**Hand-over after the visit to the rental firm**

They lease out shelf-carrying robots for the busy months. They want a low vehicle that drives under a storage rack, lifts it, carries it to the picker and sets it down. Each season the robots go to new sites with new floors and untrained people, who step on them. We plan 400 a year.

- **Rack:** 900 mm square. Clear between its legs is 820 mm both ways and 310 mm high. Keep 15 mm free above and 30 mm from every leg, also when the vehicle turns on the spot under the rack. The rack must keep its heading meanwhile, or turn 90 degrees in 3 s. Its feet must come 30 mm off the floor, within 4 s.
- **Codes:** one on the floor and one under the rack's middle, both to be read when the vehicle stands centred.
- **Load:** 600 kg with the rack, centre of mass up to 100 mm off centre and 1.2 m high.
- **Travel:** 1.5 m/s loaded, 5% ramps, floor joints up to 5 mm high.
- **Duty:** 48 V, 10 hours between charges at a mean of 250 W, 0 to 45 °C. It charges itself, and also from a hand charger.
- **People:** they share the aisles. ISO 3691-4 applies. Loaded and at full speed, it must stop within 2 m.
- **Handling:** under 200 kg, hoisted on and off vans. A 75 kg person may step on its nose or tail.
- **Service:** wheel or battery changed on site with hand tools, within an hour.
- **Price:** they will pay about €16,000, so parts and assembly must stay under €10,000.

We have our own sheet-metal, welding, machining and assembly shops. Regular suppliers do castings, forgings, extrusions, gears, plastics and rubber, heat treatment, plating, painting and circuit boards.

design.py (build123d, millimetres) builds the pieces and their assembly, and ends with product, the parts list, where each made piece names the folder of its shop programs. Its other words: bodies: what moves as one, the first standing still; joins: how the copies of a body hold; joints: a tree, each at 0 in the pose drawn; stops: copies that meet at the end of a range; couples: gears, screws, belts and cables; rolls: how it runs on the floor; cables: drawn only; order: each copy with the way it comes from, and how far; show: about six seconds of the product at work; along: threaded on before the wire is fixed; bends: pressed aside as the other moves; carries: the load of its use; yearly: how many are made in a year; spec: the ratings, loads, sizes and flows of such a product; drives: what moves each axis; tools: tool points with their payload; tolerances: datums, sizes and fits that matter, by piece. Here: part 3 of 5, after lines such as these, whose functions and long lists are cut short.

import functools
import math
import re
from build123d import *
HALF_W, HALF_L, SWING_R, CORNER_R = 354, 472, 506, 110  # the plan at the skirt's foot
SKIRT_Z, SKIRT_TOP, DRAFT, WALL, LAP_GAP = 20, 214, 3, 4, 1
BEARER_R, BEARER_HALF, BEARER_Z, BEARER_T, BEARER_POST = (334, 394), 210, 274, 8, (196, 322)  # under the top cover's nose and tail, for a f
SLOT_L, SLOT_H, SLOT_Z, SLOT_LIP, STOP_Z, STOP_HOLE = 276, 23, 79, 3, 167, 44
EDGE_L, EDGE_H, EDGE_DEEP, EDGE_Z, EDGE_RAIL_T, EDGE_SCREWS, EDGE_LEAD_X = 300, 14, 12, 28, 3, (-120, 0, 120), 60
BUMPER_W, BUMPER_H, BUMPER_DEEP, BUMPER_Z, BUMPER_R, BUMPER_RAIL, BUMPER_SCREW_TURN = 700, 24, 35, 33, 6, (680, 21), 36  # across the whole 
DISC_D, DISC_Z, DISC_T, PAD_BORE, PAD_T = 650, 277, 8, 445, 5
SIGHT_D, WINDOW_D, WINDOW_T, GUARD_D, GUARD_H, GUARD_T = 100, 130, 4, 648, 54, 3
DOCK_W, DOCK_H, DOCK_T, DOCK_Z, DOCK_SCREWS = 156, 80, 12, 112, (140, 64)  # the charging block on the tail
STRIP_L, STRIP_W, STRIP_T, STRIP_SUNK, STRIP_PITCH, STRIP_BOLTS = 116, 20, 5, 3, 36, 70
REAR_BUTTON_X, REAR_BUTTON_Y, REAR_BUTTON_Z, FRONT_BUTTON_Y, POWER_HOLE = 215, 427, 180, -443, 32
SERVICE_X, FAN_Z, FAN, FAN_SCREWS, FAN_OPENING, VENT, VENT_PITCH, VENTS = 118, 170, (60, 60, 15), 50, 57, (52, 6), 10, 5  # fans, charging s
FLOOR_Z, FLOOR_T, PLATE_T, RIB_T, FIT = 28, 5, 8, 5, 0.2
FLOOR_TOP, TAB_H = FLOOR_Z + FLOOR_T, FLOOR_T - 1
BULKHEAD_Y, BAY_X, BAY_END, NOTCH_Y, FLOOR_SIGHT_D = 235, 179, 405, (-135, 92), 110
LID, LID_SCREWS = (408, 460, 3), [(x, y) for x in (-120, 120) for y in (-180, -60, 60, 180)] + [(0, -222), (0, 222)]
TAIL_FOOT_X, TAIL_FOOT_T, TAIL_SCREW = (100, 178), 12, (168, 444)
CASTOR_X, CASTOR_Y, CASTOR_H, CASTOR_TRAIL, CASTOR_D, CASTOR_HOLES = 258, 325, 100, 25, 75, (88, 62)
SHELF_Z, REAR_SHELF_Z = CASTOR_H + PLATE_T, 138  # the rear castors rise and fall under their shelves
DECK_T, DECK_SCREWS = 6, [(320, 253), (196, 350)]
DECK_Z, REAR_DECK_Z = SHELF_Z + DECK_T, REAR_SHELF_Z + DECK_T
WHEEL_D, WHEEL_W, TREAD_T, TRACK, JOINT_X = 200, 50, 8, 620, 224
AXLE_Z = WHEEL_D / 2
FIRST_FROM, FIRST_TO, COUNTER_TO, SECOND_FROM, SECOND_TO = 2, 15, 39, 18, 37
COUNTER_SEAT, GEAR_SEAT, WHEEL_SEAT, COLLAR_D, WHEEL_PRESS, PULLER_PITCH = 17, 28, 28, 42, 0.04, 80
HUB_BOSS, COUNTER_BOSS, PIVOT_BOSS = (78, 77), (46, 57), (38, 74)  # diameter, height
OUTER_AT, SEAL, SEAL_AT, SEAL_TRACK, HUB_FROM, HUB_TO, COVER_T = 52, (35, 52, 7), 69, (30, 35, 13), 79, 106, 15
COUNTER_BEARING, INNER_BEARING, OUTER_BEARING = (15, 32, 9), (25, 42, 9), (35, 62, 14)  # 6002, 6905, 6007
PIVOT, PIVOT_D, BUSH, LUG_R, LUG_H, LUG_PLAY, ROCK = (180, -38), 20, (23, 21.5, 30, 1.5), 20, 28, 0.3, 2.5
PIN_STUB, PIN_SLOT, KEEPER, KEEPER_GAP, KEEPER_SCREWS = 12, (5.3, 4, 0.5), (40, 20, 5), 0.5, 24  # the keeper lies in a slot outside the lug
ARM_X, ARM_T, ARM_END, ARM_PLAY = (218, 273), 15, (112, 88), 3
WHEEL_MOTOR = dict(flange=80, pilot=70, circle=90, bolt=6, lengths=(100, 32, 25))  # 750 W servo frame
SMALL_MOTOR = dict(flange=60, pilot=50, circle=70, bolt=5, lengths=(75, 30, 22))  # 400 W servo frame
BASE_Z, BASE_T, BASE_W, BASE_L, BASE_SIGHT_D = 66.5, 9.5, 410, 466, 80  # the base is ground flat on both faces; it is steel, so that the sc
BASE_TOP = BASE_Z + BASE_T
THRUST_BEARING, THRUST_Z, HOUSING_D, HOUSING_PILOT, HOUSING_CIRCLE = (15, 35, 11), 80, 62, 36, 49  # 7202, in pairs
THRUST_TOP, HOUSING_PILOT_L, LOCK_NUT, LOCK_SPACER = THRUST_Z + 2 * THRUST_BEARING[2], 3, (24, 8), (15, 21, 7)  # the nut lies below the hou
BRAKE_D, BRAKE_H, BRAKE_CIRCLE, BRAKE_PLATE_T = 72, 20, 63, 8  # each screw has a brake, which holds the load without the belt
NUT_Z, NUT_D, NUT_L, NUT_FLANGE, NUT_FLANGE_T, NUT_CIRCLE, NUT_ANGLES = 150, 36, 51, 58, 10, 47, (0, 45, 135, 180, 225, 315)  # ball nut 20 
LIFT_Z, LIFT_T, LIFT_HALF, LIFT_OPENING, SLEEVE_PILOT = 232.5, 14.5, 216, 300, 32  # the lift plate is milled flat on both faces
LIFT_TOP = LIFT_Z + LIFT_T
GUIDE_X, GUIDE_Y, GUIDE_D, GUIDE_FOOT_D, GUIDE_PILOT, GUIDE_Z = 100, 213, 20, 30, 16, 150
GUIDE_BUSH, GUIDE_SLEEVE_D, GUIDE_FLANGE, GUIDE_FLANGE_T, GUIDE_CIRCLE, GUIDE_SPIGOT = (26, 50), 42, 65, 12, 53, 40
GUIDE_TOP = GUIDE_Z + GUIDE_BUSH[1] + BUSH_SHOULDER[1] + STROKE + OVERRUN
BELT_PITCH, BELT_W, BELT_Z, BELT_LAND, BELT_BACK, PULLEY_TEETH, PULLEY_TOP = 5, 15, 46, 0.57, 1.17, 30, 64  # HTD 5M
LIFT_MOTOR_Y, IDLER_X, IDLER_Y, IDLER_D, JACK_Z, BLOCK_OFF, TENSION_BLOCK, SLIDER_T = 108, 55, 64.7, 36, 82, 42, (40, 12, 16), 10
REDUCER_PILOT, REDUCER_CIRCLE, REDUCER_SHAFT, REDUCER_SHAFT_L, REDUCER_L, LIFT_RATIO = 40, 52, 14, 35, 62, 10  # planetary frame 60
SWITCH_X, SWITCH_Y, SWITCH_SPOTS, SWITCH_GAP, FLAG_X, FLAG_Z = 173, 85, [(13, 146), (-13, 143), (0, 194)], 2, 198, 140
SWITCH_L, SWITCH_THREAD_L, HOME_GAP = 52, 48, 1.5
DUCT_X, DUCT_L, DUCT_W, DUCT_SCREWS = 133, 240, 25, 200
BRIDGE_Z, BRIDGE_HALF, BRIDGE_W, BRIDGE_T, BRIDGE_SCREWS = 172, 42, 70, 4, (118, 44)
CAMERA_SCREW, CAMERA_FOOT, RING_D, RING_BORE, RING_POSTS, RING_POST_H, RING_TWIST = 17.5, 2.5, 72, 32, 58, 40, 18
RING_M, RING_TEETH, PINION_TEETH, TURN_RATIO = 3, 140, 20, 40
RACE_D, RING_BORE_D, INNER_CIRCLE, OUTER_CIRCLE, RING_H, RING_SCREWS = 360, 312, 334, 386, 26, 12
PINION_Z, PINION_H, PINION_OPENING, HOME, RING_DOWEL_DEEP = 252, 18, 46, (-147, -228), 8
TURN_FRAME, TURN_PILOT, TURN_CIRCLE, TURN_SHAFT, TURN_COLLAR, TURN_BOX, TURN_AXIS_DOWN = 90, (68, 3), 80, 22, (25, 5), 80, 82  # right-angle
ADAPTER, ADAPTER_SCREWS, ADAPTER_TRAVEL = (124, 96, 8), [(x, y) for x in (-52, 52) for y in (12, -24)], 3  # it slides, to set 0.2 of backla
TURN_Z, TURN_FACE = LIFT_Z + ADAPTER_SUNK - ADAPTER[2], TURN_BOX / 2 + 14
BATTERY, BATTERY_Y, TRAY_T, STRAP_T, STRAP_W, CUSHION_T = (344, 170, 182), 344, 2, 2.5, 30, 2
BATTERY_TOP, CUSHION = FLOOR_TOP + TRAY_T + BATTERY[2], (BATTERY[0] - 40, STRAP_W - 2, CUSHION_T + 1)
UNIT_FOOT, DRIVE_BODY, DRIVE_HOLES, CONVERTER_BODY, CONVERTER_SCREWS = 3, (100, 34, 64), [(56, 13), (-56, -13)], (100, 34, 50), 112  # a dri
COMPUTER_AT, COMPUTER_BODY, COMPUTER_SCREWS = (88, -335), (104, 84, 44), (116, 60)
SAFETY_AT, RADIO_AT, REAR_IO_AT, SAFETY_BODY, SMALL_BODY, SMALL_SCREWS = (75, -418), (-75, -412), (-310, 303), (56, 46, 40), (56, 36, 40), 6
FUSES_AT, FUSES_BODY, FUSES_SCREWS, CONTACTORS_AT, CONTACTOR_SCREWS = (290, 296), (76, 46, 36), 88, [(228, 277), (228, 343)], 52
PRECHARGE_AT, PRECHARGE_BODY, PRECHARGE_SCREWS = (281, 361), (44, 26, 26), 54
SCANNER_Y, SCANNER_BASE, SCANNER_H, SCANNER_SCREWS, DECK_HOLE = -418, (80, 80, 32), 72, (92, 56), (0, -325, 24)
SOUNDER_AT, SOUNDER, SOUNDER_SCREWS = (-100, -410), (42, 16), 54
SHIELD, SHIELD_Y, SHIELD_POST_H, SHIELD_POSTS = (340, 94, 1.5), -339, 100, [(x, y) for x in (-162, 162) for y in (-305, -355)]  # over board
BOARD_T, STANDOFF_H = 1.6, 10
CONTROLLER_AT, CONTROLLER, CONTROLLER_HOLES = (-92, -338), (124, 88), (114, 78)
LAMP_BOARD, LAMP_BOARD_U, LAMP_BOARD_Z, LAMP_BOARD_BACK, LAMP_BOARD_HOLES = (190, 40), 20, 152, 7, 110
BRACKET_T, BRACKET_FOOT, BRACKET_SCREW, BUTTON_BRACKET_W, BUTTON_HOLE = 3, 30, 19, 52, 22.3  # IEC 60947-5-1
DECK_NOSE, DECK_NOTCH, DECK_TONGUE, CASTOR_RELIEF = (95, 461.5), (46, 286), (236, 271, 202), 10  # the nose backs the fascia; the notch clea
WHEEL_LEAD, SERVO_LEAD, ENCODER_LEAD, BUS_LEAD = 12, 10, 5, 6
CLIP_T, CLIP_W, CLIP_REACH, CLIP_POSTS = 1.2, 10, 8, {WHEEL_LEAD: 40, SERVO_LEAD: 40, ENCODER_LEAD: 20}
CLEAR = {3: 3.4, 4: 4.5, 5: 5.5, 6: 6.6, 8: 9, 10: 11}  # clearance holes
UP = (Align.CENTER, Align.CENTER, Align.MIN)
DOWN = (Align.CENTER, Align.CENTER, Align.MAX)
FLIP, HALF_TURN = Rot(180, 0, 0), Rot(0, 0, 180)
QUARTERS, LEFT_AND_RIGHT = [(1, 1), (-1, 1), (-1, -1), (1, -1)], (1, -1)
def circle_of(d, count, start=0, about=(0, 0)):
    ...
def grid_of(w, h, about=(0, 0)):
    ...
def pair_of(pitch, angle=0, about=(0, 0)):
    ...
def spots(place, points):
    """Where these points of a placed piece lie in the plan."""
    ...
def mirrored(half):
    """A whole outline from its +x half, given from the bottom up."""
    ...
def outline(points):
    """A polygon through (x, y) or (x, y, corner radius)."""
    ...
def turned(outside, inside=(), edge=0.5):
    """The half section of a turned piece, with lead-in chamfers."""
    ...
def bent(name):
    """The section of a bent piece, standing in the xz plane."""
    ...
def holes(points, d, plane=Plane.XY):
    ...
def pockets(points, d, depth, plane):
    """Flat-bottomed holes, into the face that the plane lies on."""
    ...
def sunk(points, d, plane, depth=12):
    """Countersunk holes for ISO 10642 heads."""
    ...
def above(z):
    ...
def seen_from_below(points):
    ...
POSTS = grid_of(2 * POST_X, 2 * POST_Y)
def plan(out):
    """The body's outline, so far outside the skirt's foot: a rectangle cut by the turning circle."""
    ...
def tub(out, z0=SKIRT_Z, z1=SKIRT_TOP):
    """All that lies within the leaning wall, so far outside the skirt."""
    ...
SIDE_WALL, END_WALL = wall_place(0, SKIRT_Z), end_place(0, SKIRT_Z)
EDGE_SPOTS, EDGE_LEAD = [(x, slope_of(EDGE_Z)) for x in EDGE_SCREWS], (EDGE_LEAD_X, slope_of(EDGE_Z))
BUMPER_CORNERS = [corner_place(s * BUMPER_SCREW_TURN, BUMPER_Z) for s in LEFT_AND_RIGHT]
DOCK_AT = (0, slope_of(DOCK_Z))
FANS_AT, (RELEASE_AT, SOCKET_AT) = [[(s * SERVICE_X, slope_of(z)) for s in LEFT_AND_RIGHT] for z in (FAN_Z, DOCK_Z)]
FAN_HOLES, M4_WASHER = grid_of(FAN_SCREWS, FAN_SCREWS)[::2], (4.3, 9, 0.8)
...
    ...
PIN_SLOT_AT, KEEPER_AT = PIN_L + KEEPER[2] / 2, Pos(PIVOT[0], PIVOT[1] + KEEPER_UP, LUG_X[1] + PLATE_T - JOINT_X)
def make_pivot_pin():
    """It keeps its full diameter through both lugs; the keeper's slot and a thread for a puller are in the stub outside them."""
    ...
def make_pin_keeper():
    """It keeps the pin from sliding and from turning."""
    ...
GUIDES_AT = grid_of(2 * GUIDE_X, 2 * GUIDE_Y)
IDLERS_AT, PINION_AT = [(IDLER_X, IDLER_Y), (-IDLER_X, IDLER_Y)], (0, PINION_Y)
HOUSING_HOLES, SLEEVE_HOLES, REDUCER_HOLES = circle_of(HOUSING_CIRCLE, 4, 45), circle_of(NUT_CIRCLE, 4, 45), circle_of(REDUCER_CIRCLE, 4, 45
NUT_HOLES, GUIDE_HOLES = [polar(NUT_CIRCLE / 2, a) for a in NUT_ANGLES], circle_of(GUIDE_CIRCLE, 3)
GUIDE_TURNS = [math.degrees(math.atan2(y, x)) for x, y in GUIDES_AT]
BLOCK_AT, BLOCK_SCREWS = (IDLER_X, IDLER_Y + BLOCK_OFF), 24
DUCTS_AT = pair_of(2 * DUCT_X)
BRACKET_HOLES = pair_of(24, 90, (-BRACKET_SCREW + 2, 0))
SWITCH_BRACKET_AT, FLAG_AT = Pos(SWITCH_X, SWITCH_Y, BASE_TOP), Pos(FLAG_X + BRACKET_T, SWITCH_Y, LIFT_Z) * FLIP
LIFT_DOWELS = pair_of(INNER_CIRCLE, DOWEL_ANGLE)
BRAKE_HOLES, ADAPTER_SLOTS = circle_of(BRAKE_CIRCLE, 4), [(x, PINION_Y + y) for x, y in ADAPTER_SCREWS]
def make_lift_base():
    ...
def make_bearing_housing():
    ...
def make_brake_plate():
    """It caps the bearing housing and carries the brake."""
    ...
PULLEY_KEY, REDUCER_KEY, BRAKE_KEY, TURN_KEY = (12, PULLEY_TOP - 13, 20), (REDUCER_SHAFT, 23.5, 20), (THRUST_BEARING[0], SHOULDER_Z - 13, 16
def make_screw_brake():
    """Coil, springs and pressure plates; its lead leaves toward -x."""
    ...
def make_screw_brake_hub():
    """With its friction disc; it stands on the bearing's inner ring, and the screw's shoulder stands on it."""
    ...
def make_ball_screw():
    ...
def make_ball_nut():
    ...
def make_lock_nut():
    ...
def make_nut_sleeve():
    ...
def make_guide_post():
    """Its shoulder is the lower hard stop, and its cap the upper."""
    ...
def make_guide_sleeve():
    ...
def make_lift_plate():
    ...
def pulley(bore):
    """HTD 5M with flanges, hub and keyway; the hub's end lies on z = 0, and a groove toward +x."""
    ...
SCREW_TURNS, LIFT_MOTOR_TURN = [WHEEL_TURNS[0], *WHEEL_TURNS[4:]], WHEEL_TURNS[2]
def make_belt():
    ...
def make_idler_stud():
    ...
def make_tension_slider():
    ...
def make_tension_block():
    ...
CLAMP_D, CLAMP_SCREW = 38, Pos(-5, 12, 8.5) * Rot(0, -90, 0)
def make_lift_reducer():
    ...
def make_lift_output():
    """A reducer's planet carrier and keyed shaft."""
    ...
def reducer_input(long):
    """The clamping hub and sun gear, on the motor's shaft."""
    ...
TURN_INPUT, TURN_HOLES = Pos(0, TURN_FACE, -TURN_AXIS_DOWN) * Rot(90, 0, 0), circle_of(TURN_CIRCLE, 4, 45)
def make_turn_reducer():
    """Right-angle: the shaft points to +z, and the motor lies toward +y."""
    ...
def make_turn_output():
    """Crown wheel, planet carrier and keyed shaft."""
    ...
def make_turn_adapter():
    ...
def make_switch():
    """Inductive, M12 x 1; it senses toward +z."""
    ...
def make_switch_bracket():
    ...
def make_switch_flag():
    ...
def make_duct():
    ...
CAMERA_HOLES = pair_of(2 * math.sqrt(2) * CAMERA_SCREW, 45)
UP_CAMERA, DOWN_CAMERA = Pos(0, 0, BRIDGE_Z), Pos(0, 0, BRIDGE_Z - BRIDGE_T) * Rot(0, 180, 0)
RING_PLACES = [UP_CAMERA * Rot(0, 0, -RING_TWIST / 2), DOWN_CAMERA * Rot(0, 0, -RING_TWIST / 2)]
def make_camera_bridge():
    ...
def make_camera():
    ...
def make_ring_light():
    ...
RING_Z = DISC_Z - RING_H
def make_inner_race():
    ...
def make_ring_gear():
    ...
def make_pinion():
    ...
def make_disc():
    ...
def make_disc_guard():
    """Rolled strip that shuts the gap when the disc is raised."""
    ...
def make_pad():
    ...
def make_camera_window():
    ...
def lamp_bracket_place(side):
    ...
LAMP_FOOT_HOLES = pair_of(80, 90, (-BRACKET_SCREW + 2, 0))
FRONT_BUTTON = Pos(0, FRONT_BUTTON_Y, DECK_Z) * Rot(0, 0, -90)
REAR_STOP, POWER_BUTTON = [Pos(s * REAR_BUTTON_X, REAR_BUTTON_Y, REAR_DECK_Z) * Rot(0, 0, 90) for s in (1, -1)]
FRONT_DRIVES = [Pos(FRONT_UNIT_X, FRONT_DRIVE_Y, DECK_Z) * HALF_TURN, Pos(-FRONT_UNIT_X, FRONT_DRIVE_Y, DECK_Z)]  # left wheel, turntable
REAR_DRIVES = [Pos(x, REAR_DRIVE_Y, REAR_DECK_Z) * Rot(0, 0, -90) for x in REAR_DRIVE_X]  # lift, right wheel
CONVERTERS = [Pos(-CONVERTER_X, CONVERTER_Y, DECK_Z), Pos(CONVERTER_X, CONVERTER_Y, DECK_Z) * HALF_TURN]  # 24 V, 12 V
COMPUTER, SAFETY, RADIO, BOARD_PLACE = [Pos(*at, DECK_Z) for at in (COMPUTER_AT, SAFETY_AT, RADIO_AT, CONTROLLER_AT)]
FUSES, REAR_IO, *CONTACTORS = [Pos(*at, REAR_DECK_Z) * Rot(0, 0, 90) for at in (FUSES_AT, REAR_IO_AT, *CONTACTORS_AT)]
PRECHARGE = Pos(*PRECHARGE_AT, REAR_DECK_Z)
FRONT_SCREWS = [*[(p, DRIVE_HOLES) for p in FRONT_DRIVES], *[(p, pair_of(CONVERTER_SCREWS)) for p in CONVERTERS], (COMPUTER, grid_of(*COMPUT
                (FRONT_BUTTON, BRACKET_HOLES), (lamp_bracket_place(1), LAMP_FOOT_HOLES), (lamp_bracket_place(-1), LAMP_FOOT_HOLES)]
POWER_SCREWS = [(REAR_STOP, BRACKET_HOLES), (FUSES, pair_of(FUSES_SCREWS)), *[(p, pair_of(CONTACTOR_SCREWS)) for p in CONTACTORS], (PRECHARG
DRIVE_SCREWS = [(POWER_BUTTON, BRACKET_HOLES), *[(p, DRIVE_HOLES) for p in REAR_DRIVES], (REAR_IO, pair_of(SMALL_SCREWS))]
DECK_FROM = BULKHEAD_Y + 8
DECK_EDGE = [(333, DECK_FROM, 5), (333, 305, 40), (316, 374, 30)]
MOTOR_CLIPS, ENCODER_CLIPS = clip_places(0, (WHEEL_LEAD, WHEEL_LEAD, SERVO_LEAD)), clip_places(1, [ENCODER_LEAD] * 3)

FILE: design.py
def make_front_deck():
    notch = [(DECK_NOTCH[0], -DECK_FROM, 5), (DECK_NOTCH[0], -DECK_NOTCH[1], 5)]
    with BuildPart() as part:
        extrude(outline(mirrored([(DECK_NOSE[0], -DECK_NOSE[1], 10), (DECK_NOSE[0] + 15, -452, 10), (160, -452, 60)] + [(x, -y, r) for x, y, r in reversed(DECK_EDGE)] + notch)), DECK_T)
        holes([p for s in (1, -1) for p in grid_of(*CASTOR_HOLES, (s * CASTOR_X, -CASTOR_Y))], CASTOR_RELIEF)
        holes([p for place in MOTOR_CLIPS[::2] + ENCODER_CLIPS[::2] for p in spots(place, [(0, 0)])] + SHIELD_POSTS, 4)
        holes([(s * x, -y) for x, y in DECK_SCREWS for s in (1, -1)], CLEAR[6])
        holes(seen_from_below(BEARER_HOLES), CLEAR[8])
        holes([p for place, points in FRONT_SCREWS for p in spots(place, points)], 4)
        holes(grid_of(*CONTROLLER_HOLES, CONTROLLER_AT), 3)
        holes([DECK_HOLE[:2]], DECK_HOLE[2])
    return part.part


def rear_deck(side, screws, tongue=()):
    with BuildPart() as part:
        extrude(outline([(side * x, y, r) for x, y, r in [*DECK_EDGE, (244, 428, 10), (BAY_X + 5, 428, 5), (BAY_X + 5, DECK_FROM, 5), *tongue]]), DECK_T)
        holes([(side * x, y) for x, y in DECK_SCREWS], CLEAR[6])
        holes([(side * BEARER_POST[0], BEARER_POST[1])], CLEAR[8])
        holes([p for place, points in screws for p in spots(place, points)], 4)
    return part.part


def make_power_deck():
    return rear_deck(1, POWER_SCREWS)


def make_drive_deck():
    near, far, end = DECK_TONGUE
    return rear_deck(-1, DRIVE_SCREWS + [(clips[1], [(0, 0)]) for clips in (MOTOR_CLIPS, ENCODER_CLIPS)], [(near, DECK_FROM, 5), (near, end, 5), (far, end, 5), (far, DECK_FROM, 5)])


def make_drip_shield():
    with BuildPart() as part:
        with BuildSketch(Pos(0, SHIELD_Y)):
            RectangleRounded(*SHIELD[:2], 6)
        extrude(amount=SHIELD[2])
        holes(SHIELD_POSTS, CLEAR[4])
    return part.part


def cased(size, screws):
    """A bought box on a foot with its screw holes."""
    with BuildPart() as part:
        with BuildSketch():
            RectangleRounded(2 * screws[0][0] + 9, size[1], 3)
        extrude(amount=UNIT_FOOT)
        with BuildSketch():
            RectangleRounded(size[0], size[1], 2)
        extrude(amount=size[2])
        holes(screws, CLEAR[4])
    return part.part


def plugs(points, size, face):
    """Keyed plugs, standing on a face."""
    with Locations(face), Locations(*points):
        Box(*size, align=UP)


def lead_height(d):
    """Where a lead lies in its clip, over the deck."""
    return CLIP_POSTS[d] + CLIP_T + d / 2


PLUG_H, TOP_PLUGS = 8, (-38, -20, 2, 16, 30, 44)  # on a drive: supply in and out, bus in and out, second brake output, the encoder's signal looped through


def make_servo_drive():
    long, wide, high = DRIVE_BODY
    with BuildPart() as part:
        add(cased(DRIVE_BODY, DRIVE_HOLES))
        with Locations((0, wide / 2, 8)), GridLocations(8, 1, 11, 1):
            Box(4, 12, high, align=UP, mode=Mode.SUBTRACT)
        plugs([(0, lead_height(WHEEL_LEAD))], (18, 18, PLUG_H), Plane.YZ.offset(long / 2))
        plugs([(0, lead_height(ENCODER_LEAD))], (10, 16, PLUG_H), Plane.YZ.offset(long / 2))
        plugs([(x, -3) for x in TOP_PLUGS], (12, 16, PLUG_H), above(high))
    return part.part


CONVERTER_PLUGS = [(x, 0) for x in (-40, -26, 26, 40)]  # 48 V in and on, two outputs


@functools.cache
def make_converter():
    long, wide, high = CONVERTER_BODY
    with BuildPart() as part:
        add(cased(CONVERTER_BODY, pair_of(CONVERTER_SCREWS)))
        with Locations((0, 0, high)), GridLocations(7, 1, 5, 1):
            Box(3.5, wide, 16, mode=Mode.SUBTRACT)
        plugs(CONVERTER_PLUGS, (10, 16, PLUG_H), above(high))
    return part.part


COMPUTER_PLUGS = [(x, s * (COMPUTER_BODY[1] / 2 - 9)) for s in (1, -1) for x in (-38, -19, 0, 19, 38)]


def make_computer():
    long, wide, high = COMPUTER_BODY
    with BuildPart() as part:
        add(cased(COMPUTER_BODY, grid_of(*COMPUTER_SCREWS)))
        with Locations((0, 0, high)), GridLocations(1, 7, 1, 7):
            Box(long, 3.5, 20, mode=Mode.SUBTRACT)
        plugs(COMPUTER_PLUGS, (14, 11, PLUG_H), above(high))
    return part.part


SMALL_PLUGS, SAFETY_ROWS, REAR_ROWS = (-20, -7, 7, 20), (12, 0, -12), (8, 0, -8)


def control_unit(body, rows):
    """Four strips of terminals on its lid."""
    with BuildPart() as part:
        add(cased(body, pair_of(SMALL_SCREWS)))
        plugs([(x, 0) for x in SMALL_PLUGS], (11, rows[0] - rows[-1] + 8, PLUG_H), above(body[2]))
    return part.part


def make_radio():
    with BuildPart() as part:
        add(cased(SMALL_BODY, pair_of(SMALL_SCREWS)))
        plugs([(0, 0)], (14, 14, PLUG_H), above(SMALL_BODY[2]))
        with Locations(above(SMALL_BODY[2])), Locations(*pair_of(42)):
            Cone(5, 3.5, 90, align=UP)  # aerials
    return part.part


FUSE_STUDS = [(x, y) for y in (14, -14) for x in range(-30, 31, 12)]


def make_fuse_block():
    with BuildPart() as part:
        add(cased(FUSES_BODY, pair_of(FUSES_SCREWS)))
        plugs(FUSE_STUDS, (10, 12, PLUG_H), above(FUSES_BODY[2]))
        plugs([(x, 0) for x in (-30, -18, -6, 6, 18, 30)], (9, 6, 5), above(FUSES_BODY[2]))  # fuses
    return part.part


PRECHARGE_PLUGS = [(x, 0) for x in (-5, 5, 15)]  # contactor's coil, command, fuse block


def make_precharge_unit():
    with BuildPart() as part:
        add(cased(PRECHARGE_BODY, pair_of(PRECHARGE_SCREWS)))
        plugs(PRECHARGE_PLUGS, (8, 12, PLUG_H), above(PRECHARGE_BODY[2]))
    return part.part


CONTACTOR_H, CONTACTOR_STUDS, CONTACTOR_COIL = 52, pair_of(20), (0, 13)


@functools.cache
def make_contactor():
    with BuildPart() as part:
        with BuildSketch():
            SlotOverall(CONTACTOR_SCREWS + 11, 22)
        extrude(amount=UNIT_FOOT)
        revolve(turned([(40, 0, CONTACTOR_H)], edge=2), Axis.Z)
        with Locations(above(CONTACTOR_H)), Locations(*CONTACTOR_STUDS):
            Cylinder(5.5, PLUG_H, align=UP)
        plugs([CONTACTOR_COIL], (8, 6, PLUG_H), above(CONTACTOR_H))
        holes(pair_of(CONTACTOR_SCREWS), CLEAR[4])
    return part.part


BATTERY_PLUG = (130, 56)

def make_battery():
    with BuildPart() as part:
        Box(*BATTERY, align=UP)
        chamfer(part.edges(), 4)
        plugs([BATTERY_PLUG], (44, 46, 18), above(BATTERY[2]))
        for x in (-95, 40):  # handle wells
            with Locations((x, -40, BATTERY[2])):
                Box(90, 24, 40, mode=Mode.SUBTRACT)
    return part.part


def make_battery_strap():
    with BuildPart() as part:
        extrude(bent("strap"), STRAP_W / 2, both=True)
        holes(pair_of(2 * DECK_SCREWS[1][0]), CLEAR[6])
    return part.part


def make_cushion():
    with BuildPart() as part:
        Box(*CUSHION, align=DOWN)
    return part.part


def button_bracket(name, high):
    with BuildPart() as part:
        extrude(bent(name), BUTTON_BRACKET_W / 2, both=True)
        holes(BRACKET_HOLES, CLEAR[4])
        holes([(0, high)], BUTTON_HOLE, Plane.YZ)
    return part.part


def make_button_bracket():
    return button_bracket("button bracket", STOP_Z - DECK_Z)


def make_rear_button_bracket():
    return button_bracket("rear button bracket", REAR_BUTTON_Z - REAR_DECK_Z)


def make_stop_body():
    with BuildPart() as part:
        revolve(turned([(22, -13, 0), (29.5, 0, 11), (18, 11, 20)]), Axis.Z)
    return part.part


def make_stop_head():
    with BuildPart() as part:
        revolve(Plane.XZ * outline([(0, 20), (15, 20), (20, 26, 1), (20, 36.5, 3), (0, 39)]), Axis.Z)
        with Locations((0, 0, 30)), PolarLocations(21, 12):
            Cylinder(1.8, 14, mode=Mode.SUBTRACT)
    return part.part


def make_power_button():
    with BuildPart() as part:
        revolve(turned([(22, -13, 0), (29, 0, 15), (22, 15, 18)]), Axis.Z)
    return part.part


def make_release_button():
    """A short push button with its lead toward +x."""
    with BuildPart() as part:
        revolve(turned([(20, -22, -13), (22, -13, 0), (27, 0, 3), (18, 3, 4)]), Axis.Z)
    return part.part


SOCKET_BODY = (30, 46, 16)


def make_charging_socket():
    """Its neck passes through the tail plate. Both poles and the pilot contact lie deep in bores that no finger enters."""
    with BuildPart() as part:
        Box(*SOCKET_BODY, align=DOWN)
        revolve(turned([(22, 0, RIB_T + 7)]), Axis.Z)
        pockets(pair_of(9, 90), 6, 16, above(RIB_T + 7))
        pockets([(6.5, 0)], 3, 16, above(RIB_T + 7))
    return part.part


def make_fan():
    with BuildPart() as part:
        with BuildSketch():
            RectangleRounded(*FAN[:2], 4)
            Circle(FAN_OPENING / 2, mode=Mode.SUBTRACT)
            Circle(13)
            with PolarLocations(20, 4):
                Rectangle(20, 3)
        extrude(amount=FAN[2])
        holes(grid_of(FAN_SCREWS, FAN_SCREWS), CLEAR[4])
    return part.part


def make_sounder():
    with BuildPart() as part:
        with BuildSketch():
            SlotOverall(SOUNDER_SCREWS + 11, 14)
        extrude(amount=UNIT_FOOT)
        revolve(turned([(SOUNDER[0], 0, SOUNDER[1])], edge=1), Axis.Z)
        pockets([(0, 0)], 8, 4, above(SOUNDER[1]))
        holes(pair_of(SOUNDER_SCREWS), CLEAR[4])
    return part.part


CONTACTS_DEEP = 40


@functools.cache
def make_button_contacts():
    with BuildPart() as part:
        with Locations((0, 0, -9.5)):
            Box(38, 28, CONTACTS_DEEP - 9.5, align=DOWN)
        pockets([(0, 0)], 22, 3.5, above(-9.5))
    return part.part


def make_lamp_bracket():
    with BuildPart() as part:
        extrude(bent("lamp bracket"), LAMP_BOARD_HOLES / 2 + 8, both=True)
        holes(LAMP_FOOT_HOLES, CLEAR[4])
        holes(pair_of(LAMP_BOARD_HOLES, 0, (0, LAMP_BOARD_Z - DECK_Z)), 3, Plane.YZ)
    return part.part


LAMP_PLUG = (0, LAMP_BOARD[1] / 2 - 7)


def make_lamp_board():
    with BuildPart() as part:
        with BuildSketch():
            RectangleRounded(*LAMP_BOARD, 3)
        extrude(amount=BOARD_T)
        holes(pair_of(LAMP_BOARD_HOLES), 3.2)
    return part.part


def make_controller_board():
    with BuildPart() as part:
        with BuildSketch():
            RectangleRounded(*CONTROLLER, 3)
        extrude(amount=BOARD_T)
        holes(grid_of(*CONTROLLER_HOLES), 3.2)
    return part.part


SCANNER_PLUGS = [(-10, 16), (10, 16), (-30, 16)]  # supply with the two safety outputs, Ethernet, and the inputs that choose the field


def make_scanner():
    """Its beam sweeps through the middle of the fascia's slot."""
    with BuildPart() as part:
        add(cased(SCANNER_BASE, grid_of(*SCANNER_SCREWS)))
        with Locations((0, 0, SCANNER_BASE[2])):
            Cone(32, 37, SCANNER_H - SCANNER_BASE[2] - 8, align=UP)
        with Locations((0, 0, SCANNER_H)):
            Cylinder(38, 8, align=DOWN)
        plugs(SCANNER_PLUGS, (14, 14, PLUG_H), Plane((0, SCANNER_BASE[1] / 2, 0), (-1, 0, 0), (0, 1, 0)))
    return part.part


def make_edge_rail():
    with BuildPart() as part:
        Box(EDGE_L, EDGE_H - 3, EDGE_RAIL_T, align=UP)
        sunk([(x, 0) for x in EDGE_SCREWS], 4, above(EDGE_RAIL_T))
        holes([(EDGE_LEAD_X, 0)], 5)
    return part.part


def make_contact_edge():
    with BuildPart() as part:
        extrude(Plane.YZ * outline([(-EDGE_H / 2, 0), (EDGE_H / 2, 0), (EDGE_H / 2, EDGE_DEEP, 5), (-EDGE_H / 2, EDGE_DEEP, 5)]), EDGE_L / 2 + 3, both=True)
        Box(EDGE_L, EDGE_H - 3, EDGE_RAIL_T, align=UP, mode=Mode.SUBTRACT)
    return part.part


def bumper_seat():
    """All that lies behind the face of the bumper's rail, in the rear fascia's frame."""
    with BuildPart() as part:
        add(tub(EDGE_RAIL_T))
        with Locations((0, -HALF_L, BUMPER_Z)):
            Box(BUMPER_RAIL[0], HALF_L, BUMPER_RAIL[1], mode=Mode.INTERSECT)
    return part.part


def make_bumper_rail():
    with BuildPart() as part:
        add(bumper_seat())
        add(tub(0), mode=Mode.SUBTRACT)
        sunk(EDGE_SPOTS, 4, Plane(END_WALL).offset(EDGE_RAIL_T))
        for place in BUMPER_CORNERS:
            sunk([(0, 0)], 4, Plane(place).offset(EDGE_RAIL_T))
        holes([EDGE_LEAD], 5, Plane(END_WALL))
    return part.part


def make_bumper():
    """Skinned foam with a contact strip inside; it is as deep at the corners as in the middle, measured along the way of travel."""
    with BuildPart() as part:
        extrude(Pos(0, -BUMPER_DEEP, BUMPER_Z) * plan(0), BUMPER_H / 2, both=True)
        fillet(part.edges().filter_by(Axis.Z, reverse=True), BUMPER_R)
        with Locations((0, -HALF_L, BUMPER_Z)):
            Box(BUMPER_W, HALF_L, 2 * BUMPER_H, mode=Mode.INTERSECT)
        add(bumper_seat(), mode=Mode.SUBTRACT)
        add(tub(0), mode=Mode.SUBTRACT)
    return part.part


STRIPS_AT = pair_of(STRIP_PITCH, 90)
STRIP_SPOTS, DOCK_R, DOCK_HEAD = grid_of(STRIP_BOLTS, STRIP_PITCH), 8, (8, 4.5)
CONTACT_SLEEVE, CONTACT_WASHER, SLEEVE_HOLE = (5.3, 8, DOCK_T - STRIP_SUNK), (5.3, 15, 1.2), 8.2  # the bolts clamp through brass, so that the contact doesn't creep loose


def strip_pocket():
    with BuildSketch() as sketch:
        RectangleRounded(STRIP_L + 0.6, STRIP_W + 0.6, 4.3)
    return sketch.sketch


def make_dock_block():
    with BuildPart() as part:
        with BuildSketch():
            RectangleRounded(DOCK_W, DOCK_H, DOCK_R)
        extrude(amount=DOCK_T)
        with BuildSketch(above(DOCK_T)):
            with Locations(*STRIPS_AT):
                add(strip_pocket())
        extrude(amount=-STRIP_SUNK, mode=Mode.SUBTRACT)
        holes(STRIP_SPOTS, SLEEVE_HOLE)
        holes(grid_of(*DOCK_SCREWS), CLEAR[4])
        pockets(grid_of(*DOCK_SCREWS), *DOCK_HEAD, above(DOCK_T))
    return part.part


def make_charge_strip():
    with BuildPart() as part:
        with BuildSketch():
            RectangleRounded(STRIP_L, STRIP_W, 4)
        extrude(amount=STRIP_T)
        sunk(pair_of(STRIP_BOLTS), 5, above(STRIP_T))
    return part.part


def make_grommet():
    with BuildPart() as part:
        d = DECK_HOLE[2]
        revolve(turned([(d + 2, -2, 0), (d, 0, DECK_T), (d + 6, DECK_T, DECK_T + 2)], [(d - 6, -2, DECK_T + 2)]), Axis.Z)
    return part.part


# ---------------------------------------------------------------- Places

MODULES = [turn * Plane.YZ.offset(JOINT_X).location * Pos(0, AXLE_Z) for turn in (Pos(), HALF_TURN)]  # left, right
SIDES, ENDS = [SIDE_WALL, HALF_TURN * SIDE_WALL], [END_WALL, HALF_TURN * END_WALL]
CASTORS_AT = grid_of(2 * CASTOR_X, 2 * CASTOR_Y)
COUNTERS = [module * Pos(s * COUNTER[0], COUNTER[1]) * Rot(0, 0, turn) for module, s, turn in zip(MODULES, LEFT_AND_RIGHT, COUNTER_TURNS)]
WHEEL_MOTORS = [module * Pos(s * MOTOR[0], MOTOR[1], -COVER_T) for module, s in zip(MODULES, LEFT_AND_RIGHT)]  # the left one's plugs look forward, the right one's back
ON_SCREWS = [Pos(*at) * Rot(0, 0, turn) for at, turn in zip(SCREWS_AT, SCREW_TURNS)]
BRAKE_PLACES = [Pos(place.position.X, place.position.Y, THRUST_TOP) * Rot(0, 0, 180 * (place.position.X < 0)) for place in ON_SCREWS]
ON_GUIDES = [Pos(*at) * Rot(0, 0, turn) for at, turn in zip(GUIDES_AT, GUIDE_TURNS)]
LIFT_GEAR, TURN_GEAR = Pos(*LIFT_MOTOR_AT, BASE_TOP) * FLIP, Pos(*PINION_AT, TURN_Z)
LIFT_OUTPUT, TURN_OUTPUT = LIFT_GEAR * Rot(0, 0, -LIFT_MOTOR_TURN), TURN_GEAR * Rot(0, 0, meshed(0, -90, RING_TEETH, PINION_TEETH))
SMALL_MOTORS = [LIFT_GEAR * Pos(0, 0, -REDUCER_L), TURN_GEAR * TURN_INPUT]
SCREW_PULLEYS, MOTOR_PULLEY = [p * Pos(0, 0, PULLEY_TOP) * FLIP for p in ON_SCREWS], LIFT_OUTPUT * Pos(0, 0, BASE_TOP - PULLEY_TOP)
PULLEY_SCREWS = [p * Pos(0, bore / 2 + 8, 4) * Rot(-90, 0, 0) for p, bore in zip(SCREW_PULLEYS + [MOTOR_PULLEY], [12] * 4 + [REDUCER_SHAFT])]
SWITCHES = [Pos(FLAG_X - SWITCH_GAP, SWITCH_Y + y, z) * Rot(0, 90, 0) for y, z in SWITCH_SPOTS] + [Pos(*HOME, DISC_Z - HOME_GAP)]
SWITCH_NUTS = [p * Pos(0, 0, z) for p in SWITCHES[:3] for z in (SWITCH_X + SWITCH_GAP - FLAG_X, SWITCH_X + SWITCH_GAP - FLAG_X - BRACKET_T - 4)] + [Pos(*HOME, z) for z in (LIFT_TOP, LIFT_Z - 4)]
LAMP_FACES = [lamp_bracket_place(s) * Pos(0, 0, LAMP_BOARD_Z - DECK_Z) * Plane.YZ.location for s in (1, -1)]
BUTTONS = [place * Pos(0, 0, z - place.position.Z) * Rot(0, 90, 0) for place, z in ((FRONT_BUTTON, STOP_Z), (REAR_STOP, REAR_BUTTON_Z), (POWER_BUTTON, REAR_BUTTON_Z))]
TAIL, TAIL_CORNERS = ENDS[1] * Pos(0, 0, -WALL), [HALF_TURN * place for place in BUMPER_CORNERS]
DOCK, RELEASE, SOCKET, FANS = TAIL * Pos(*DOCK_AT), TAIL * Pos(*RELEASE_AT), TAIL * Pos(*SOCKET_AT, -RIB_T), [TAIL * Pos(*at, -RIB_T - FAN[2]) for at in FANS_AT]
BATTERY_PLACE, SCANNER = Pos(0, BATTERY_Y, FLOOR_TOP + TRAY_T), Pos(0, SCANNER_Y, FLOOR_TOP)
JACK = Pos(IDLER_X, IDLER_Y + 16, JACK_Z) * Rot(-90, 0, 0)
ACROSS, ALONG = Plane.XZ.location, Plane.YZ.location


def copies(piece, places):
    return [place * piece for place in places]


def twice(*places):
    """The same places in the left drive module and, at the mirrored spots, in the right."""
    return [module * Pos((s - 1) * place.position.X, 0) * place for module, s in zip(MODULES, LEFT_AND_RIGHT) for place in places]


def both_sides(z, thick):
    """A flat piece that lies on the +x side, and turned over on the other."""
    return [Pos(0, 0, z), Pos(0, 0, z + thick) * Rot(0, 180, 0)]


def on(places, points, z=0, turn=Pos()):
    """These points, at that height, in each of the places."""
    return [place * Pos(*point, z) * turn for place in places for point in points]


def level(points, z=0, turn=Pos()):
    return on([Pos()], points, z, turn)


def unit_screws(table):
    return [place * Pos(*point, UNIT_FOOT) for place, points in table for point in points]


if __name__ == "__main__":
    assembly = Compound(children=[
        Pos(0, 0, FLOOR_Z) * make_floor(),  # Floor-1
        *copies(make_lift_boss(), level(BOSSES, FLOOR_TOP)),  # Lift boss
        *copies(make_pivot_lug(), level([(x - PLATE_T / 2, 0) for x in LUGS_X], FLOOR_TOP, ALONG)),  # Pivot lug
        Pos(0, -BULKHEAD_Y, FLOOR_TOP) * ACROSS * make_bulkhead(),  # Bulkhead-1
        Pos(0, BULKHEAD_Y + RIB_T, FLOOR_TOP) * ACROSS * make_rear_bulkhead(),  # Rear bulkhead-1
        *copies(make_bay_rib(), on([HALF_TURN], [(BAY_X, 0), (-BAY_X - RIB_T, 0)], FLOOR_TOP, ALONG)),  # Bay rib
        *copies(make_rear_bay_rib(), level([(BAY_X, 0), (-BAY_X - RIB_T, 0)], FLOOR_TOP, ALONG)),  # Rear bay rib
        Pos(0, BATTERY_Y, FLOOR_TOP) * Rot(0, 0, 90) * make_battery_tray(),  # Battery tray-1
        *copies(make_castor_plate(), [HALF_TURN * place for place in both_sides(CASTOR_H, PLATE_T)]),  # Castor plate
        *copies(make_rear_shelf(), both_sides(REAR_SHELF_Z - PLATE_T, PLATE_T)),  # Rear shelf
        *copies(make_rail_cleat(), [side * place for side in SIDES for place in (Pos(0, 0, -WALL - RIB_T - PLATE_T), Pos(0, 0, -WALL - RIB_T) * Rot(0, 180, 0))]),  # Rail cleat
        *copies(make_side_rail(), on(SIDES, [(0, 0)], -WALL - RIB_T)),  # Side rail
        *copies(flat_screw(6, 12), on(SIDES, RAIL_SCREWS, -WALL)),  # Rail screw with thread lock
        Pos(0, 0, FLOOR_Z) * FLIP * make_belt_lid(),  # Belt lid-1
        *copies(flat_screw(4, 8), level(LID_SCREWS, FLOOR_Z - LID[2], FLIP)),  # Lid screw with thread lock
        ENDS[0] * Pos(0, 0, -WALL - RIB_T) * make_nose_plate(),  # Nose plate-1
        TAIL * Pos(0, 0, -RIB_T) * make_tail_plate(),  # Tail plate-1
        *copies(make_tail_foot(), both_sides(FLOOR_TOP, TAIL_FOOT_T)),  # Tail foot
        *copies(cap_screw(6, 20), level(TAIL_SCREWS, FLOOR_TOP + TAIL_FOOT_T)),  # Tail screw
        *copies(make_castor_top(), level(CASTORS_AT)),  # Castor top
        *copies(make_castor_fork(), level(CASTORS_AT)),  # Castor fork
        *copies(make_castor_wheels(), on(level(CASTORS_AT), [(0, CASTOR_TRAIL)], CASTOR_D / 2, ALONG)),  # Castor wheels
        *copies(cap_screw(8, 16), on(level(CASTORS_AT), grid_of(*CASTOR_HOLES), CASTOR_H - 5, FLIP)),  # Castor screw with thread lock
        *copies(make_cover_post(), level(POSTS, FLOOR_TOP)),  # Cover post
        *copies(flat_screw(6, 20), level(POSTS, FLOOR_Z, FLIP)),  # Floor screw with thread lock

        MODULES[0] * make_gear_case(),  # Gear case-1
        MODULES[1] * make_right_gear_case(),  # Right gear case-1
        MODULES[0] * Pos(0, 0, -COVER_T) * make_gear_cover(),  # Gear cover-1
        MODULES[1] * Pos(0, 0, -COVER_T) * make_right_gear_cover(),  # Right gear cover-1
        *copies(make_dowel(), twice(*level(CASE_DOWELS, -10))),  # Case dowel
        *copies(cap_screw(6, 20), twice(*level(CASE_SCREWS, CASE_HEAD[1] - COVER_T, FLIP))),  # Case screw
        *copies(make_seal(), twice(Pos(0, 0, SEAL_AT))),  # Shaft seal
        *copies(make_seal_track(), twice(Pos(0, 0, OUTER_TO))),  # Seal track
        *copies(make_wheel_shaft(), MODULES),  # Wheel shaft
        *copies(key(GEAR_SEAT, SECOND_KEY[2]), twice(Pos(0, 0, SECOND_KEY[1]))),  # Second gear key
        *copies(make_second_gear(), twice(Pos(0, 0, SECOND_FROM))),  # Second gear
        *copies(make_wheel_inner_ring(), twice(Pos(0, 0, OUTER_AT))),  # Outer wheel bearing inner ring
        *copies(make_wheel_outer_ring(), twice(Pos(0, 0, OUTER_AT))),  # Outer wheel bearing outer ring
        *copies(inner_ring(INNER_BEARING), twice(Pos(0, 0, -INNER_BEARING[2]))),  # Inner wheel bearing inner ring
        *copies(outer_ring(INNER_BEARING), twice(Pos(0, 0, -INNER_BEARING[2]))),  # Inner wheel bearing outer ring
        *copies(make_countershaft(), COUNTERS),  # Countershaft
        *copies(key(COUNTER_SEAT, FIRST_KEY[2]), on(COUNTERS, [(0, 0)], FIRST_KEY[1])),  # First gear key
        *copies(make_first_gear(), on(COUNTERS, [(0, 0)], FIRST_FROM)),  # First gear
        *copies(inner_ring(COUNTER_BEARING), twice(Pos(*COUNTER, COUNTER_AT), Pos(*COUNTER, -COUNTER_BEARING[2]))),  # Countershaft bearing inner ring
        *copies(outer_ring(COUNTER_BEARING), twice(Pos(*COUNTER, COUNTER_AT), Pos(*COUNTER, -COUNTER_BEARING[2]))),  # Countershaft bearing outer ring
        *copies(stator(WHEEL_MOTOR), WHEEL_MOTORS),  # Wheel motor stator
        *copies(make_wheel_rotor(), [motor * Rot(0, 0, turn) for motor, turn in zip(WHEEL_MOTORS, MOTOR_TURNS)]),  # Wheel motor rotor
        *copies(motor_stage(WHEEL_MOTOR, 0, 0), WHEEL_MOTORS),  # Wheel motor brake
        *copies(motor_stage(WHEEL_MOTOR, 1, 0), WHEEL_MOTORS),  # Wheel motor encoder
        *copies(cap_screw(6, 20), on(WHEEL_MOTORS, motor_bolts(WHEEL_MOTOR), -8, FLIP)),  # Wheel motor screw with thread lock
        *copies(key(WHEEL_SEAT, WHEEL_KEY[2]), twice(Pos(0, 0, WHEEL_KEY[1]))),  # Wheel key
        *copies(make_wheel_hub(), twice(Pos(0, 0, WHEEL_FROM))),  # Wheel hub
        *copies(make_tread(), twice(Pos(0, 0, WHEEL_FROM))),  # Tread
        *copies(end_washer(*WHEEL_WASHER), twice(Pos(0, 0, HUB_TO))),  # Wheel washer
        *copies(flat_screw(10, 25), twice(Pos(0, 0, HUB_TO + WHEEL_WASHER[1]))),  # Wheel screw with thread lock
        *copies(make_pivot_bush(), twice(Pos(*PIVOT), Pos(*PIVOT, PIVOT_BOSS[1]) * FLIP)),  # Pivot bush
        *copies(make_pivot_pin(), twice(Pos(*PIVOT, LUG_X[0] - JOINT_X))),  # Pivot pin
        *copies(make_pin_keeper(), twice(KEEPER_AT)),  # Pin keeper
        *copies(cap_screw(5, 12), twice(*on([KEEPER_AT], KEEPER_HOLES, KEEPER[2]))),  # Keeper screw with thread lock
        *copies(make_castor_arm(), both_sides(CASTOR_H, ARM_T)),  # Castor arm
        *copies(cap_screw(8, 30), level([(s * x, y) for s in LEFT_AND_RIGHT for x, y in ARM_SCREWS], CASTOR_H + ARM_T)),  # Arm screw with thread lock
        *copies(make_buffer_stud(), level(CASTORS_AT[:2], CASTOR_H + ARM_T)),  # Buffer stud
        *copies(make_buffer_rubber(), level(CASTORS_AT[:2], CASTOR_H + ARM_T)),  # Buffer rubber

        Pos(0, 0, BASE_Z) * make_lift_base(),  # Lift base-1
        *copies(cap_screw(10, 25), level(BOSSES, BASE_TOP)),  # Base screw
        *copies(make_bearing_housing(), level(SCREWS_AT, BASE_TOP)),  # Bearing housing
        *copies(make_brake_plate(), BRAKE_PLACES),  # Brake plate
        *copies(flat_screw(6, 45), on(BRAKE_PLACES, HOUSING_HOLES, BRAKE_PLATE_T)),  # Brake plate screw
        *copies(make_screw_brake(), on(BRAKE_PLACES, [(0, 0)], BRAKE_PLATE_T)),  # Holding brake
        *copies(make_screw_brake_hub(), on(ON_SCREWS, [(0, 0)], THRUST_TOP)),  # Holding brake hub
        *copies(key(BRAKE_KEY[0], BRAKE_KEY[2]), on(ON_SCREWS, [(0, 0)], BRAKE_KEY[1])),  # Brake key
        *copies(cap_screw(4, 25), on(BRAKE_PLACES, BRAKE_HOLES, BRAKE_PLATE_T + BRAKE_H)),  # Brake screw with thread lock
        *copies(inner_ring(THRUST_BEARING), level(SCREWS_AT, THRUST_Z) + level(SCREWS_AT, THRUST_Z + THRUST_BEARING[2])),  # Thrust bearing inner ring
        *copies(outer_ring(THRUST_BEARING), level(SCREWS_AT, THRUST_Z) + level(SCREWS_AT, THRUST_Z + THRUST_BEARING[2])),  # Thrust bearing outer ring
        *copies(make_ball_screw(), ON_SCREWS),  # Ball screw
        *copies(ring(LOCK_SPACER[0] + 0.05, *LOCK_SPACER[1:]), level(SCREWS_AT, THRUST_Z - LOCK_SPACER[2])),  # Lock nut spacer
        *copies(make_lock_nut(), level(SCREWS_AT, THRUST_Z - LOCK_SPACER[2] - LOCK_NUT[1])),  # Bearing lock nut
        *copies(make_ball_nut(), level(SCREWS_AT, NUT_Z)),  # Ball nut
        *copies(make_nut_sleeve(), level(SCREWS_AT, NUT_Z + NUT_FLANGE_T)),  # Nut sleeve
        *copies(cap_screw(6, 20), on(level(SCREWS_AT), NUT_HOLES, NUT_Z, FLIP)),  # Ball nut screw
        *copies(key(12, PULLEY_KEY[2]), on(ON_SCREWS, [(0, 0)], PULLEY_KEY[1])),  # Pulley key
        *copies(pulley(12), SCREW_PULLEYS),  # Screw pulley
        MOTOR_PULLEY * pulley(REDUCER_SHAFT),  # Motor pulley-1
        *copies(set_screw(5, 8), PULLEY_SCREWS),  # Pulley set screw with thread lock
        Pos(0, 0, BELT_Z) * make_belt(),  # Lift belt-1
        *copies(make_idler_stud(), level(IDLERS_AT)),  # Idler stud
        *copies(ring(15.1, IDLER_D, 18, 0.5), level(IDLERS_AT, BELT_Z - 9)),  # Idler roller
        Pos(*IDLERS_AT[0], BASE_TOP) * make_tension_slider(),  # Tension slider-1
        Pos(*IDLERS_AT[0], BASE_TOP + SLIDER_T) * cap_screw(8, 30),  # Slider screw-1
        Pos(*IDLERS_AT[1], BASE_TOP) * cap_screw(8, 20),  # Idler screw-1
        Pos(*BLOCK_AT, BASE_TOP) * make_tension_block(),  # Tension block-1
        *copies(cap_screw(6, 25), level(pair_of(BLOCK_SCREWS, 0, BLOCK_AT), BASE_TOP + TENSION_BLOCK[2])),  # Block screw
        JACK * Pos(0, 0, 40) * set_screw(6, 40),  # Jack screw with thread lock-1
        LIFT_GEAR * make_lift_reducer(),  # Lift reducer housing-1
        LIFT_OUTPUT * make_lift_output(),  # Lift reducer output-1
        SMALL_MOTORS[0] * reducer_input(REDUCER_L - 27.1),  # Lift reducer sun-1
        LIFT_OUTPUT * Pos(0, 0, REDUCER_KEY[1]) * key(REDUCER_SHAFT, REDUCER_KEY[2]),  # Reducer key-1
        *copies(cap_screw(5, 20), on([LIFT_GEAR], REDUCER_HOLES, BASE_T)),  # Reducer screw
        *copies(stator(SMALL_MOTOR), SMALL_MOTORS),  # Servo stator
        *copies(make_small_rotor(), SMALL_MOTORS),  # Servo rotor
        *copies(motor_stage(SMALL_MOTOR, 0, 9), SMALL_MOTORS),  # Servo brake
        *copies(motor_stage(SMALL_MOTOR, 1, 9), SMALL_MOTORS),  # Servo encoder
        *copies(cap_screw(5, 20), on(SMALL_MOTORS, motor_bolts(SMALL_MOTOR), -8, FLIP)),  # Servo screw
        *copies(cap_screw(4, 12), [motor * CLAMP_SCREW for motor in SMALL_MOTORS]),  # Reducer clamp screw
        *copies(make_guide_post(), level(GUIDES_AT, BASE_TOP)),  # Guide post
        *copies(ring(8.4, 23, 4), level(GUIDES_AT, BASE_Z - 4)),  # Post washer
        *copies(cap_screw(8, 20), level(GUIDES_AT, BASE_Z - 4, FLIP)),  # Post screw with thread lock
        *copies(end_washer(*POST_CAP), level(GUIDES_AT, GUIDE_TOP)),  # Post cap
        *copies(flat_screw(8, 20), level(GUIDES_AT, GUIDE_TOP + POST_CAP[1])),  # Post cap screw with thread lock

        SWITCH_BRACKET_AT * make_switch_bracket(),  # Switch bracket-1
        *copies(make_switch(), SWITCHES),  # Proximity switch
        *copies(nut(12, 17, 4), SWITCH_NUTS),  # Switch nut
        *copies(make_duct(), level(DUCTS_AT, BASE_TOP)),  # Cable duct
        Pos(0, 0, BASE_TOP) * make_camera_bridge(),  # Camera bridge-1
        *copies(cap_screw(4, 12), level(grid_of(*BRIDGE_SCREWS), BASE_TOP + BRIDGE_T) + on([SWITCH_BRACKET_AT], BRACKET_HOLES, BRACKET_T) + on(level(DUCTS_AT), pair_of(DUCT_SCREWS, 90), BASE_TOP + 2)),  # Fitting screw
        *copies(make_camera(), [UP_CAMERA, DOWN_CAMERA]),  # Code camera
        *copies(cap_screw(3, 6), on([UP_CAMERA, DOWN_CAMERA], CAMERA_HOLES, CAMERA_FOOT)),  # Camera screw
        *copies(standoff(RING_POST_H), on(RING_PLACES, pair_of(RING_POSTS))),  # Ring light standoff
        *copies(make_ring_light(), on(RING_PLACES, [(0, 0)], RING_POST_H)),  # Ring light board
        *copies(cap_screw(3, 6), on(RING_PLACES, pair_of(RING_POSTS), RING_POST_H + BOARD_T)),  # Ring light screw

        Pos(0, 0, LIFT_Z) * make_lift_plate(),  # Lift plate-1
        *copies(make_guide_sleeve(), on(ON_GUIDES, [(0, 0)], GUIDE_Z)),  # Guide sleeve
        *copies(ring(GUIDE_D, *GUIDE_BUSH, 0.5), level(GUIDES_AT, GUIDE_Z)),  # Guide bush
        *copies(cap_screw(6, 25), on(ON_GUIDES, GUIDE_HOLES, LIFT_TOP)),  # Guide screw
        *copies(cap_screw(6, 25), on(level(SCREWS_AT), SLEEVE_HOLES, LIFT_TOP)),  # Sleeve screw
        FLAG_AT * make_switch_flag(),  # Switch flag-1
        *copies(cap_screw(4, 12), on([FLAG_AT], BRACKET_HOLES, BRACKET_T)),  # Flag screw with thread lock
        TURN_GEAR * make_turn_adapter(),  # Turn adapter-1
        *copies(ring(8.4, 16, 1.6), level(ADAPTER_SLOTS, LIFT_TOP)),  # Adapter washer
        *copies(cap_screw(8, 20), level(ADAPTER_SLOTS, LIFT_TOP + 1.6)),  # Adapter screw with thread lock
        *copies(flat_screw(6, 20), on([TURN_GEAR], TURN_HOLES, ADAPTER[2])),  # Turn reducer screw with thread lock
        TURN_GEAR * make_turn_reducer(),  # Turn reducer housing-1
        TURN_OUTPUT * make_turn_output(),  # Turn reducer output-1
        SMALL_MOTORS[1] * reducer_input(TURN_FACE + 20),  # Turn reducer input-1
        TURN_OUTPUT * Pos(0, 0, TURN_KEY[1]) * key(TURN_SHAFT, TURN_KEY[2]),  # Pinion key-1
        TURN_OUTPUT * Pos(0, 0, PINION_Z - TURN_Z) * make_pinion(),  # Pinion-1
        Pos(*PINION_AT, PINION_Z + PINION_H) * end_washer(*PINION_WASHER),  # Pinion washer-1
        Pos(*PINION_AT, PINION_Z + PINION_H + PINION_WASHER[1]) * flat_screw(8, 20),  # Pinion screw with thread lock-1
        Pos(0, 0, LIFT_TOP) * make_inner_race(),  # Slewing ring inner race-1
        Pos(0, 0, RING_Z) * make_ring_gear(),  # Slewing ring gear-1
        *copies(make_dowel(), level(LIFT_DOWELS, LIFT_TOP - RING_DOWEL_DEEP)),  # Ring dowel
        *copies(cap_screw(8, 30), level(circle_of(INNER_CIRCLE, RING_SCREWS), LIFT_TOP + RING_H - 8.5)),  # Ring screw
        Pos(0, 0, DISC_Z) * make_disc(),  # Disc-1
        Pos(0, 0, DISC_Z - GUARD_H) * make_disc_guard(),  # Disc guard-1
        Pos(0, 0, DISC_Z + DISC_T) * make_pad(),  # Friction pad-1
        Pos(0, 0, DISC_Z - WINDOW_T) * make_camera_window(),  # Camera window-1
        *copies(flat_screw(8, 20), level(circle_of(OUTER_CIRCLE, RING_SCREWS), DISC_Z + DISC_T)),  # Disc screw with thread lock

        SCANNER * make_scanner(),  # Laser scanner-1
        Pos(*SOUNDER_AT, FLOOR_TOP) * make_sounder(),  # Warning sounder-1
        *copies(cap_screw(4, 8), level(NOSE_SCREWS, FLOOR_TOP + UNIT_FOOT)),  # Scanner screw
        Pos(0, 0, SHELF_Z) * make_front_deck(),  # Front deck-1
        Pos(0, 0, REAR_SHELF_Z) * make_power_deck(),  # Power deck-1
        Pos(0, 0, REAR_SHELF_Z) * make_drive_deck(),  # Drive deck-1
        *copies(cap_screw(6, 12), level([(s * x, -y) for x, y in DECK_SCREWS for s in LEFT_AND_RIGHT], DECK_Z) + level([(s * x, y) for x, y in DECK_SCREWS[:1] for s in LEFT_AND_RIGHT], REAR_DECK_Z)),  # Deck screw
        Pos(*DECK_HOLE[:2], SHELF_Z) * make_grommet(),  # Grommet-1
        *copies(make_servo_drive(), FRONT_DRIVES + REAR_DRIVES),  # Servo drive
        CONVERTERS[0] * make_converter(),  # Control converter-1
        CONVERTERS[1] * make_converter(),  # Computer converter-1
        COMPUTER * make_computer(),  # Navigation computer-1
        SAFETY * control_unit(SAFETY_BODY, SAFETY_ROWS),  # Safety controller-1
        REAR_IO * control_unit(SMALL_BODY, REAR_ROWS),  # Rear terminal unit-1
        RADIO * make_radio(),  # Radio-1
        FUSES * make_fuse_block(),  # Fuse block-1
        CONTACTORS[0] * make_contactor(),  # Drive contactor-1
        CONTACTORS[1] * make_contactor(),  # Charge contactor-1
        PRECHARGE * make_precharge_unit(),  # Pre-charge unit-1
        *copies(cap_screw(4, 8), unit_screws(FRONT_SCREWS)),  # Front unit screw
        *copies(cap_screw(4, 8), unit_screws(POWER_SCREWS)),  # Power unit screw
        *copies(cap_screw(4, 8), unit_screws(DRIVE_SCREWS)),  # Rear unit screw
        *copies(standoff(STANDOFF_H), on([BOARD_PLACE], grid_of(*CONTROLLER_HOLES)) + on(LAMP_FACES, pair_of(LAMP_BOARD_HOLES))),  # Board standoff
        *copies(standoff(CLIP_POSTS[WHEEL_LEAD], 4), MOTOR_CLIPS),  # Motor clip standoff
        *copies(standoff(CLIP_POSTS[ENCODER_LEAD], 4), ENCODER_CLIPS),  # Encoder clip standoff
        *copies(cable_clip(WHEEL_LEAD), on(MOTOR_CLIPS[:2], [(0, 0)], CLIP_POSTS[WHEEL_LEAD])),  # Motor lead clip
        MOTOR_CLIPS[2] * Pos(0, 0, CLIP_POSTS[SERVO_LEAD]) * cable_clip(SERVO_LEAD),  # Turn lead clip-1
        *copies(cable_clip(ENCODER_LEAD), on(ENCODER_CLIPS, [(0, 0)], CLIP_POSTS[ENCODER_LEAD])),  # Encoder lead clip
        *copies(cap_screw(4, 8), on(MOTOR_CLIPS, [(0, 0)], CLIP_POSTS[WHEEL_LEAD] + 2 * CLIP_T) + on(ENCODER_CLIPS, [(0, 0)], CLIP_POSTS[ENCODER_LEAD] + 2 * CLIP_T)),  # Clip screw
        *copies(standoff(SHIELD_POST_H, 4), level(SHIELD_POSTS, DECK_Z)),  # Shield standoff
        Pos(0, 0, DECK_Z + SHIELD_POST_H) * make_drip_shield(),  # Drip shield-1
        *copies(cap_screw(4, 8), level(SHIELD_POSTS, DECK_Z + SHIELD_POST_H + SHIELD[2])),  # Shield screw
        BOARD_PLACE * Pos(0, 0, STANDOFF_H) * make_controller_board(),  # Motion controller board-1
        *copies(make_lamp_bracket(), [lamp_bracket_place(s) for s in (1, -1)]),  # Lamp bracket
        *copies(make_lamp_board(), on(LAMP_FACES, [(0, 0)], STANDOFF_H)),  # Lamp board
        *copies(cap_screw(3, 6), on([BOARD_PLACE], grid_of(*CONTROLLER_HOLES), STANDOFF_H + BOARD_T) + on(LAMP_FACES, pair_of(LAMP_BOARD_HOLES), STANDOFF_H + BOARD_T)),  # Board screw
        FRONT_BUTTON * make_button_bracket(),  # Button bracket-1
        *copies(make_rear_button_bracket(), [REAR_STOP, POWER_BUTTON]),  # Rear button bracket
        *copies(make_stop_body(), BUTTONS[:2]),  # Emergency stop body
        *copies(make_stop_head(), BUTTONS[:2]),  # Emergency stop head
        BUTTONS[2] * make_power_button(),  # Power button-1
        *copies(ring(22, 29, 6), on(BUTTONS, [(0, 0)], -BRACKET_T - 6) + [RELEASE * Pos(0, 0, -RIB_T - 6), SOCKET * Pos(0, 0, RIB_T)]),  # Button nut
        *copies(make_button_contacts(), BUTTONS),  # Button contact block
        BATTERY_PLACE * make_battery(),  # Battery-1
        Pos(0, DECK_SCREWS[1][1], REAR_DECK_Z) * make_battery_strap(),  # Battery strap-1
        Pos(0, DECK_SCREWS[1][1], BATTERY_TOP + CUSHION_T) * make_cushion(),  # Strap cushion-1
        *copies(cap_screw(6, 16), level(grid_of(*[2 * v for v in DECK_SCREWS[1]])[:2], REAR_DECK_Z + STRAP_T)),  # Strap screw with thread lock
        DOCK * make_dock_block(),  # Charging block-1
        *copies(make_charge_strip(), on([DOCK], STRIPS_AT, DOCK_T - STRIP_SUNK)),  # Charging contact
        *copies(flat_screw(5, 25), on([DOCK], STRIP_SPOTS, DOCK_T - STRIP_SUNK + STRIP_T)),  # Contact bolt
        *copies(ring(*CONTACT_SLEEVE), on([DOCK], STRIP_SPOTS)),  # Contact sleeve
        *copies(ring(*CONTACT_WASHER, 0.2), on([DOCK], STRIP_SPOTS, 0, FLIP)),  # Contact washer
        *copies(nylon_nut(5), on([DOCK], STRIP_SPOTS, -CONTACT_WASHER[2], FLIP)),  # Contact nut
        *copies(cap_screw(4, 12), on([DOCK], grid_of(*DOCK_SCREWS), DOCK_T - DOCK_HEAD[1])),  # Charging block screw
        SOCKET * make_charging_socket(),  # Charging socket-1
        RELEASE * make_release_button(),  # Brake release button-1
        *copies(make_fan(), FANS),  # Fan
        *copies(ring(*M4_WASHER, 0.1), on(FANS, FAN_HOLES, 0, FLIP)),  # Fan washer
        *copies(cap_screw(4, 20), on(FANS, FAN_HOLES, -M4_WASHER[2], FLIP)),  # Fan screw

        *copies(standoff(BEARER_Z - DECK_Z, 8), level(seen_from_below(BEARER_HOLES), DECK_Z)),  # Front bearer standoff
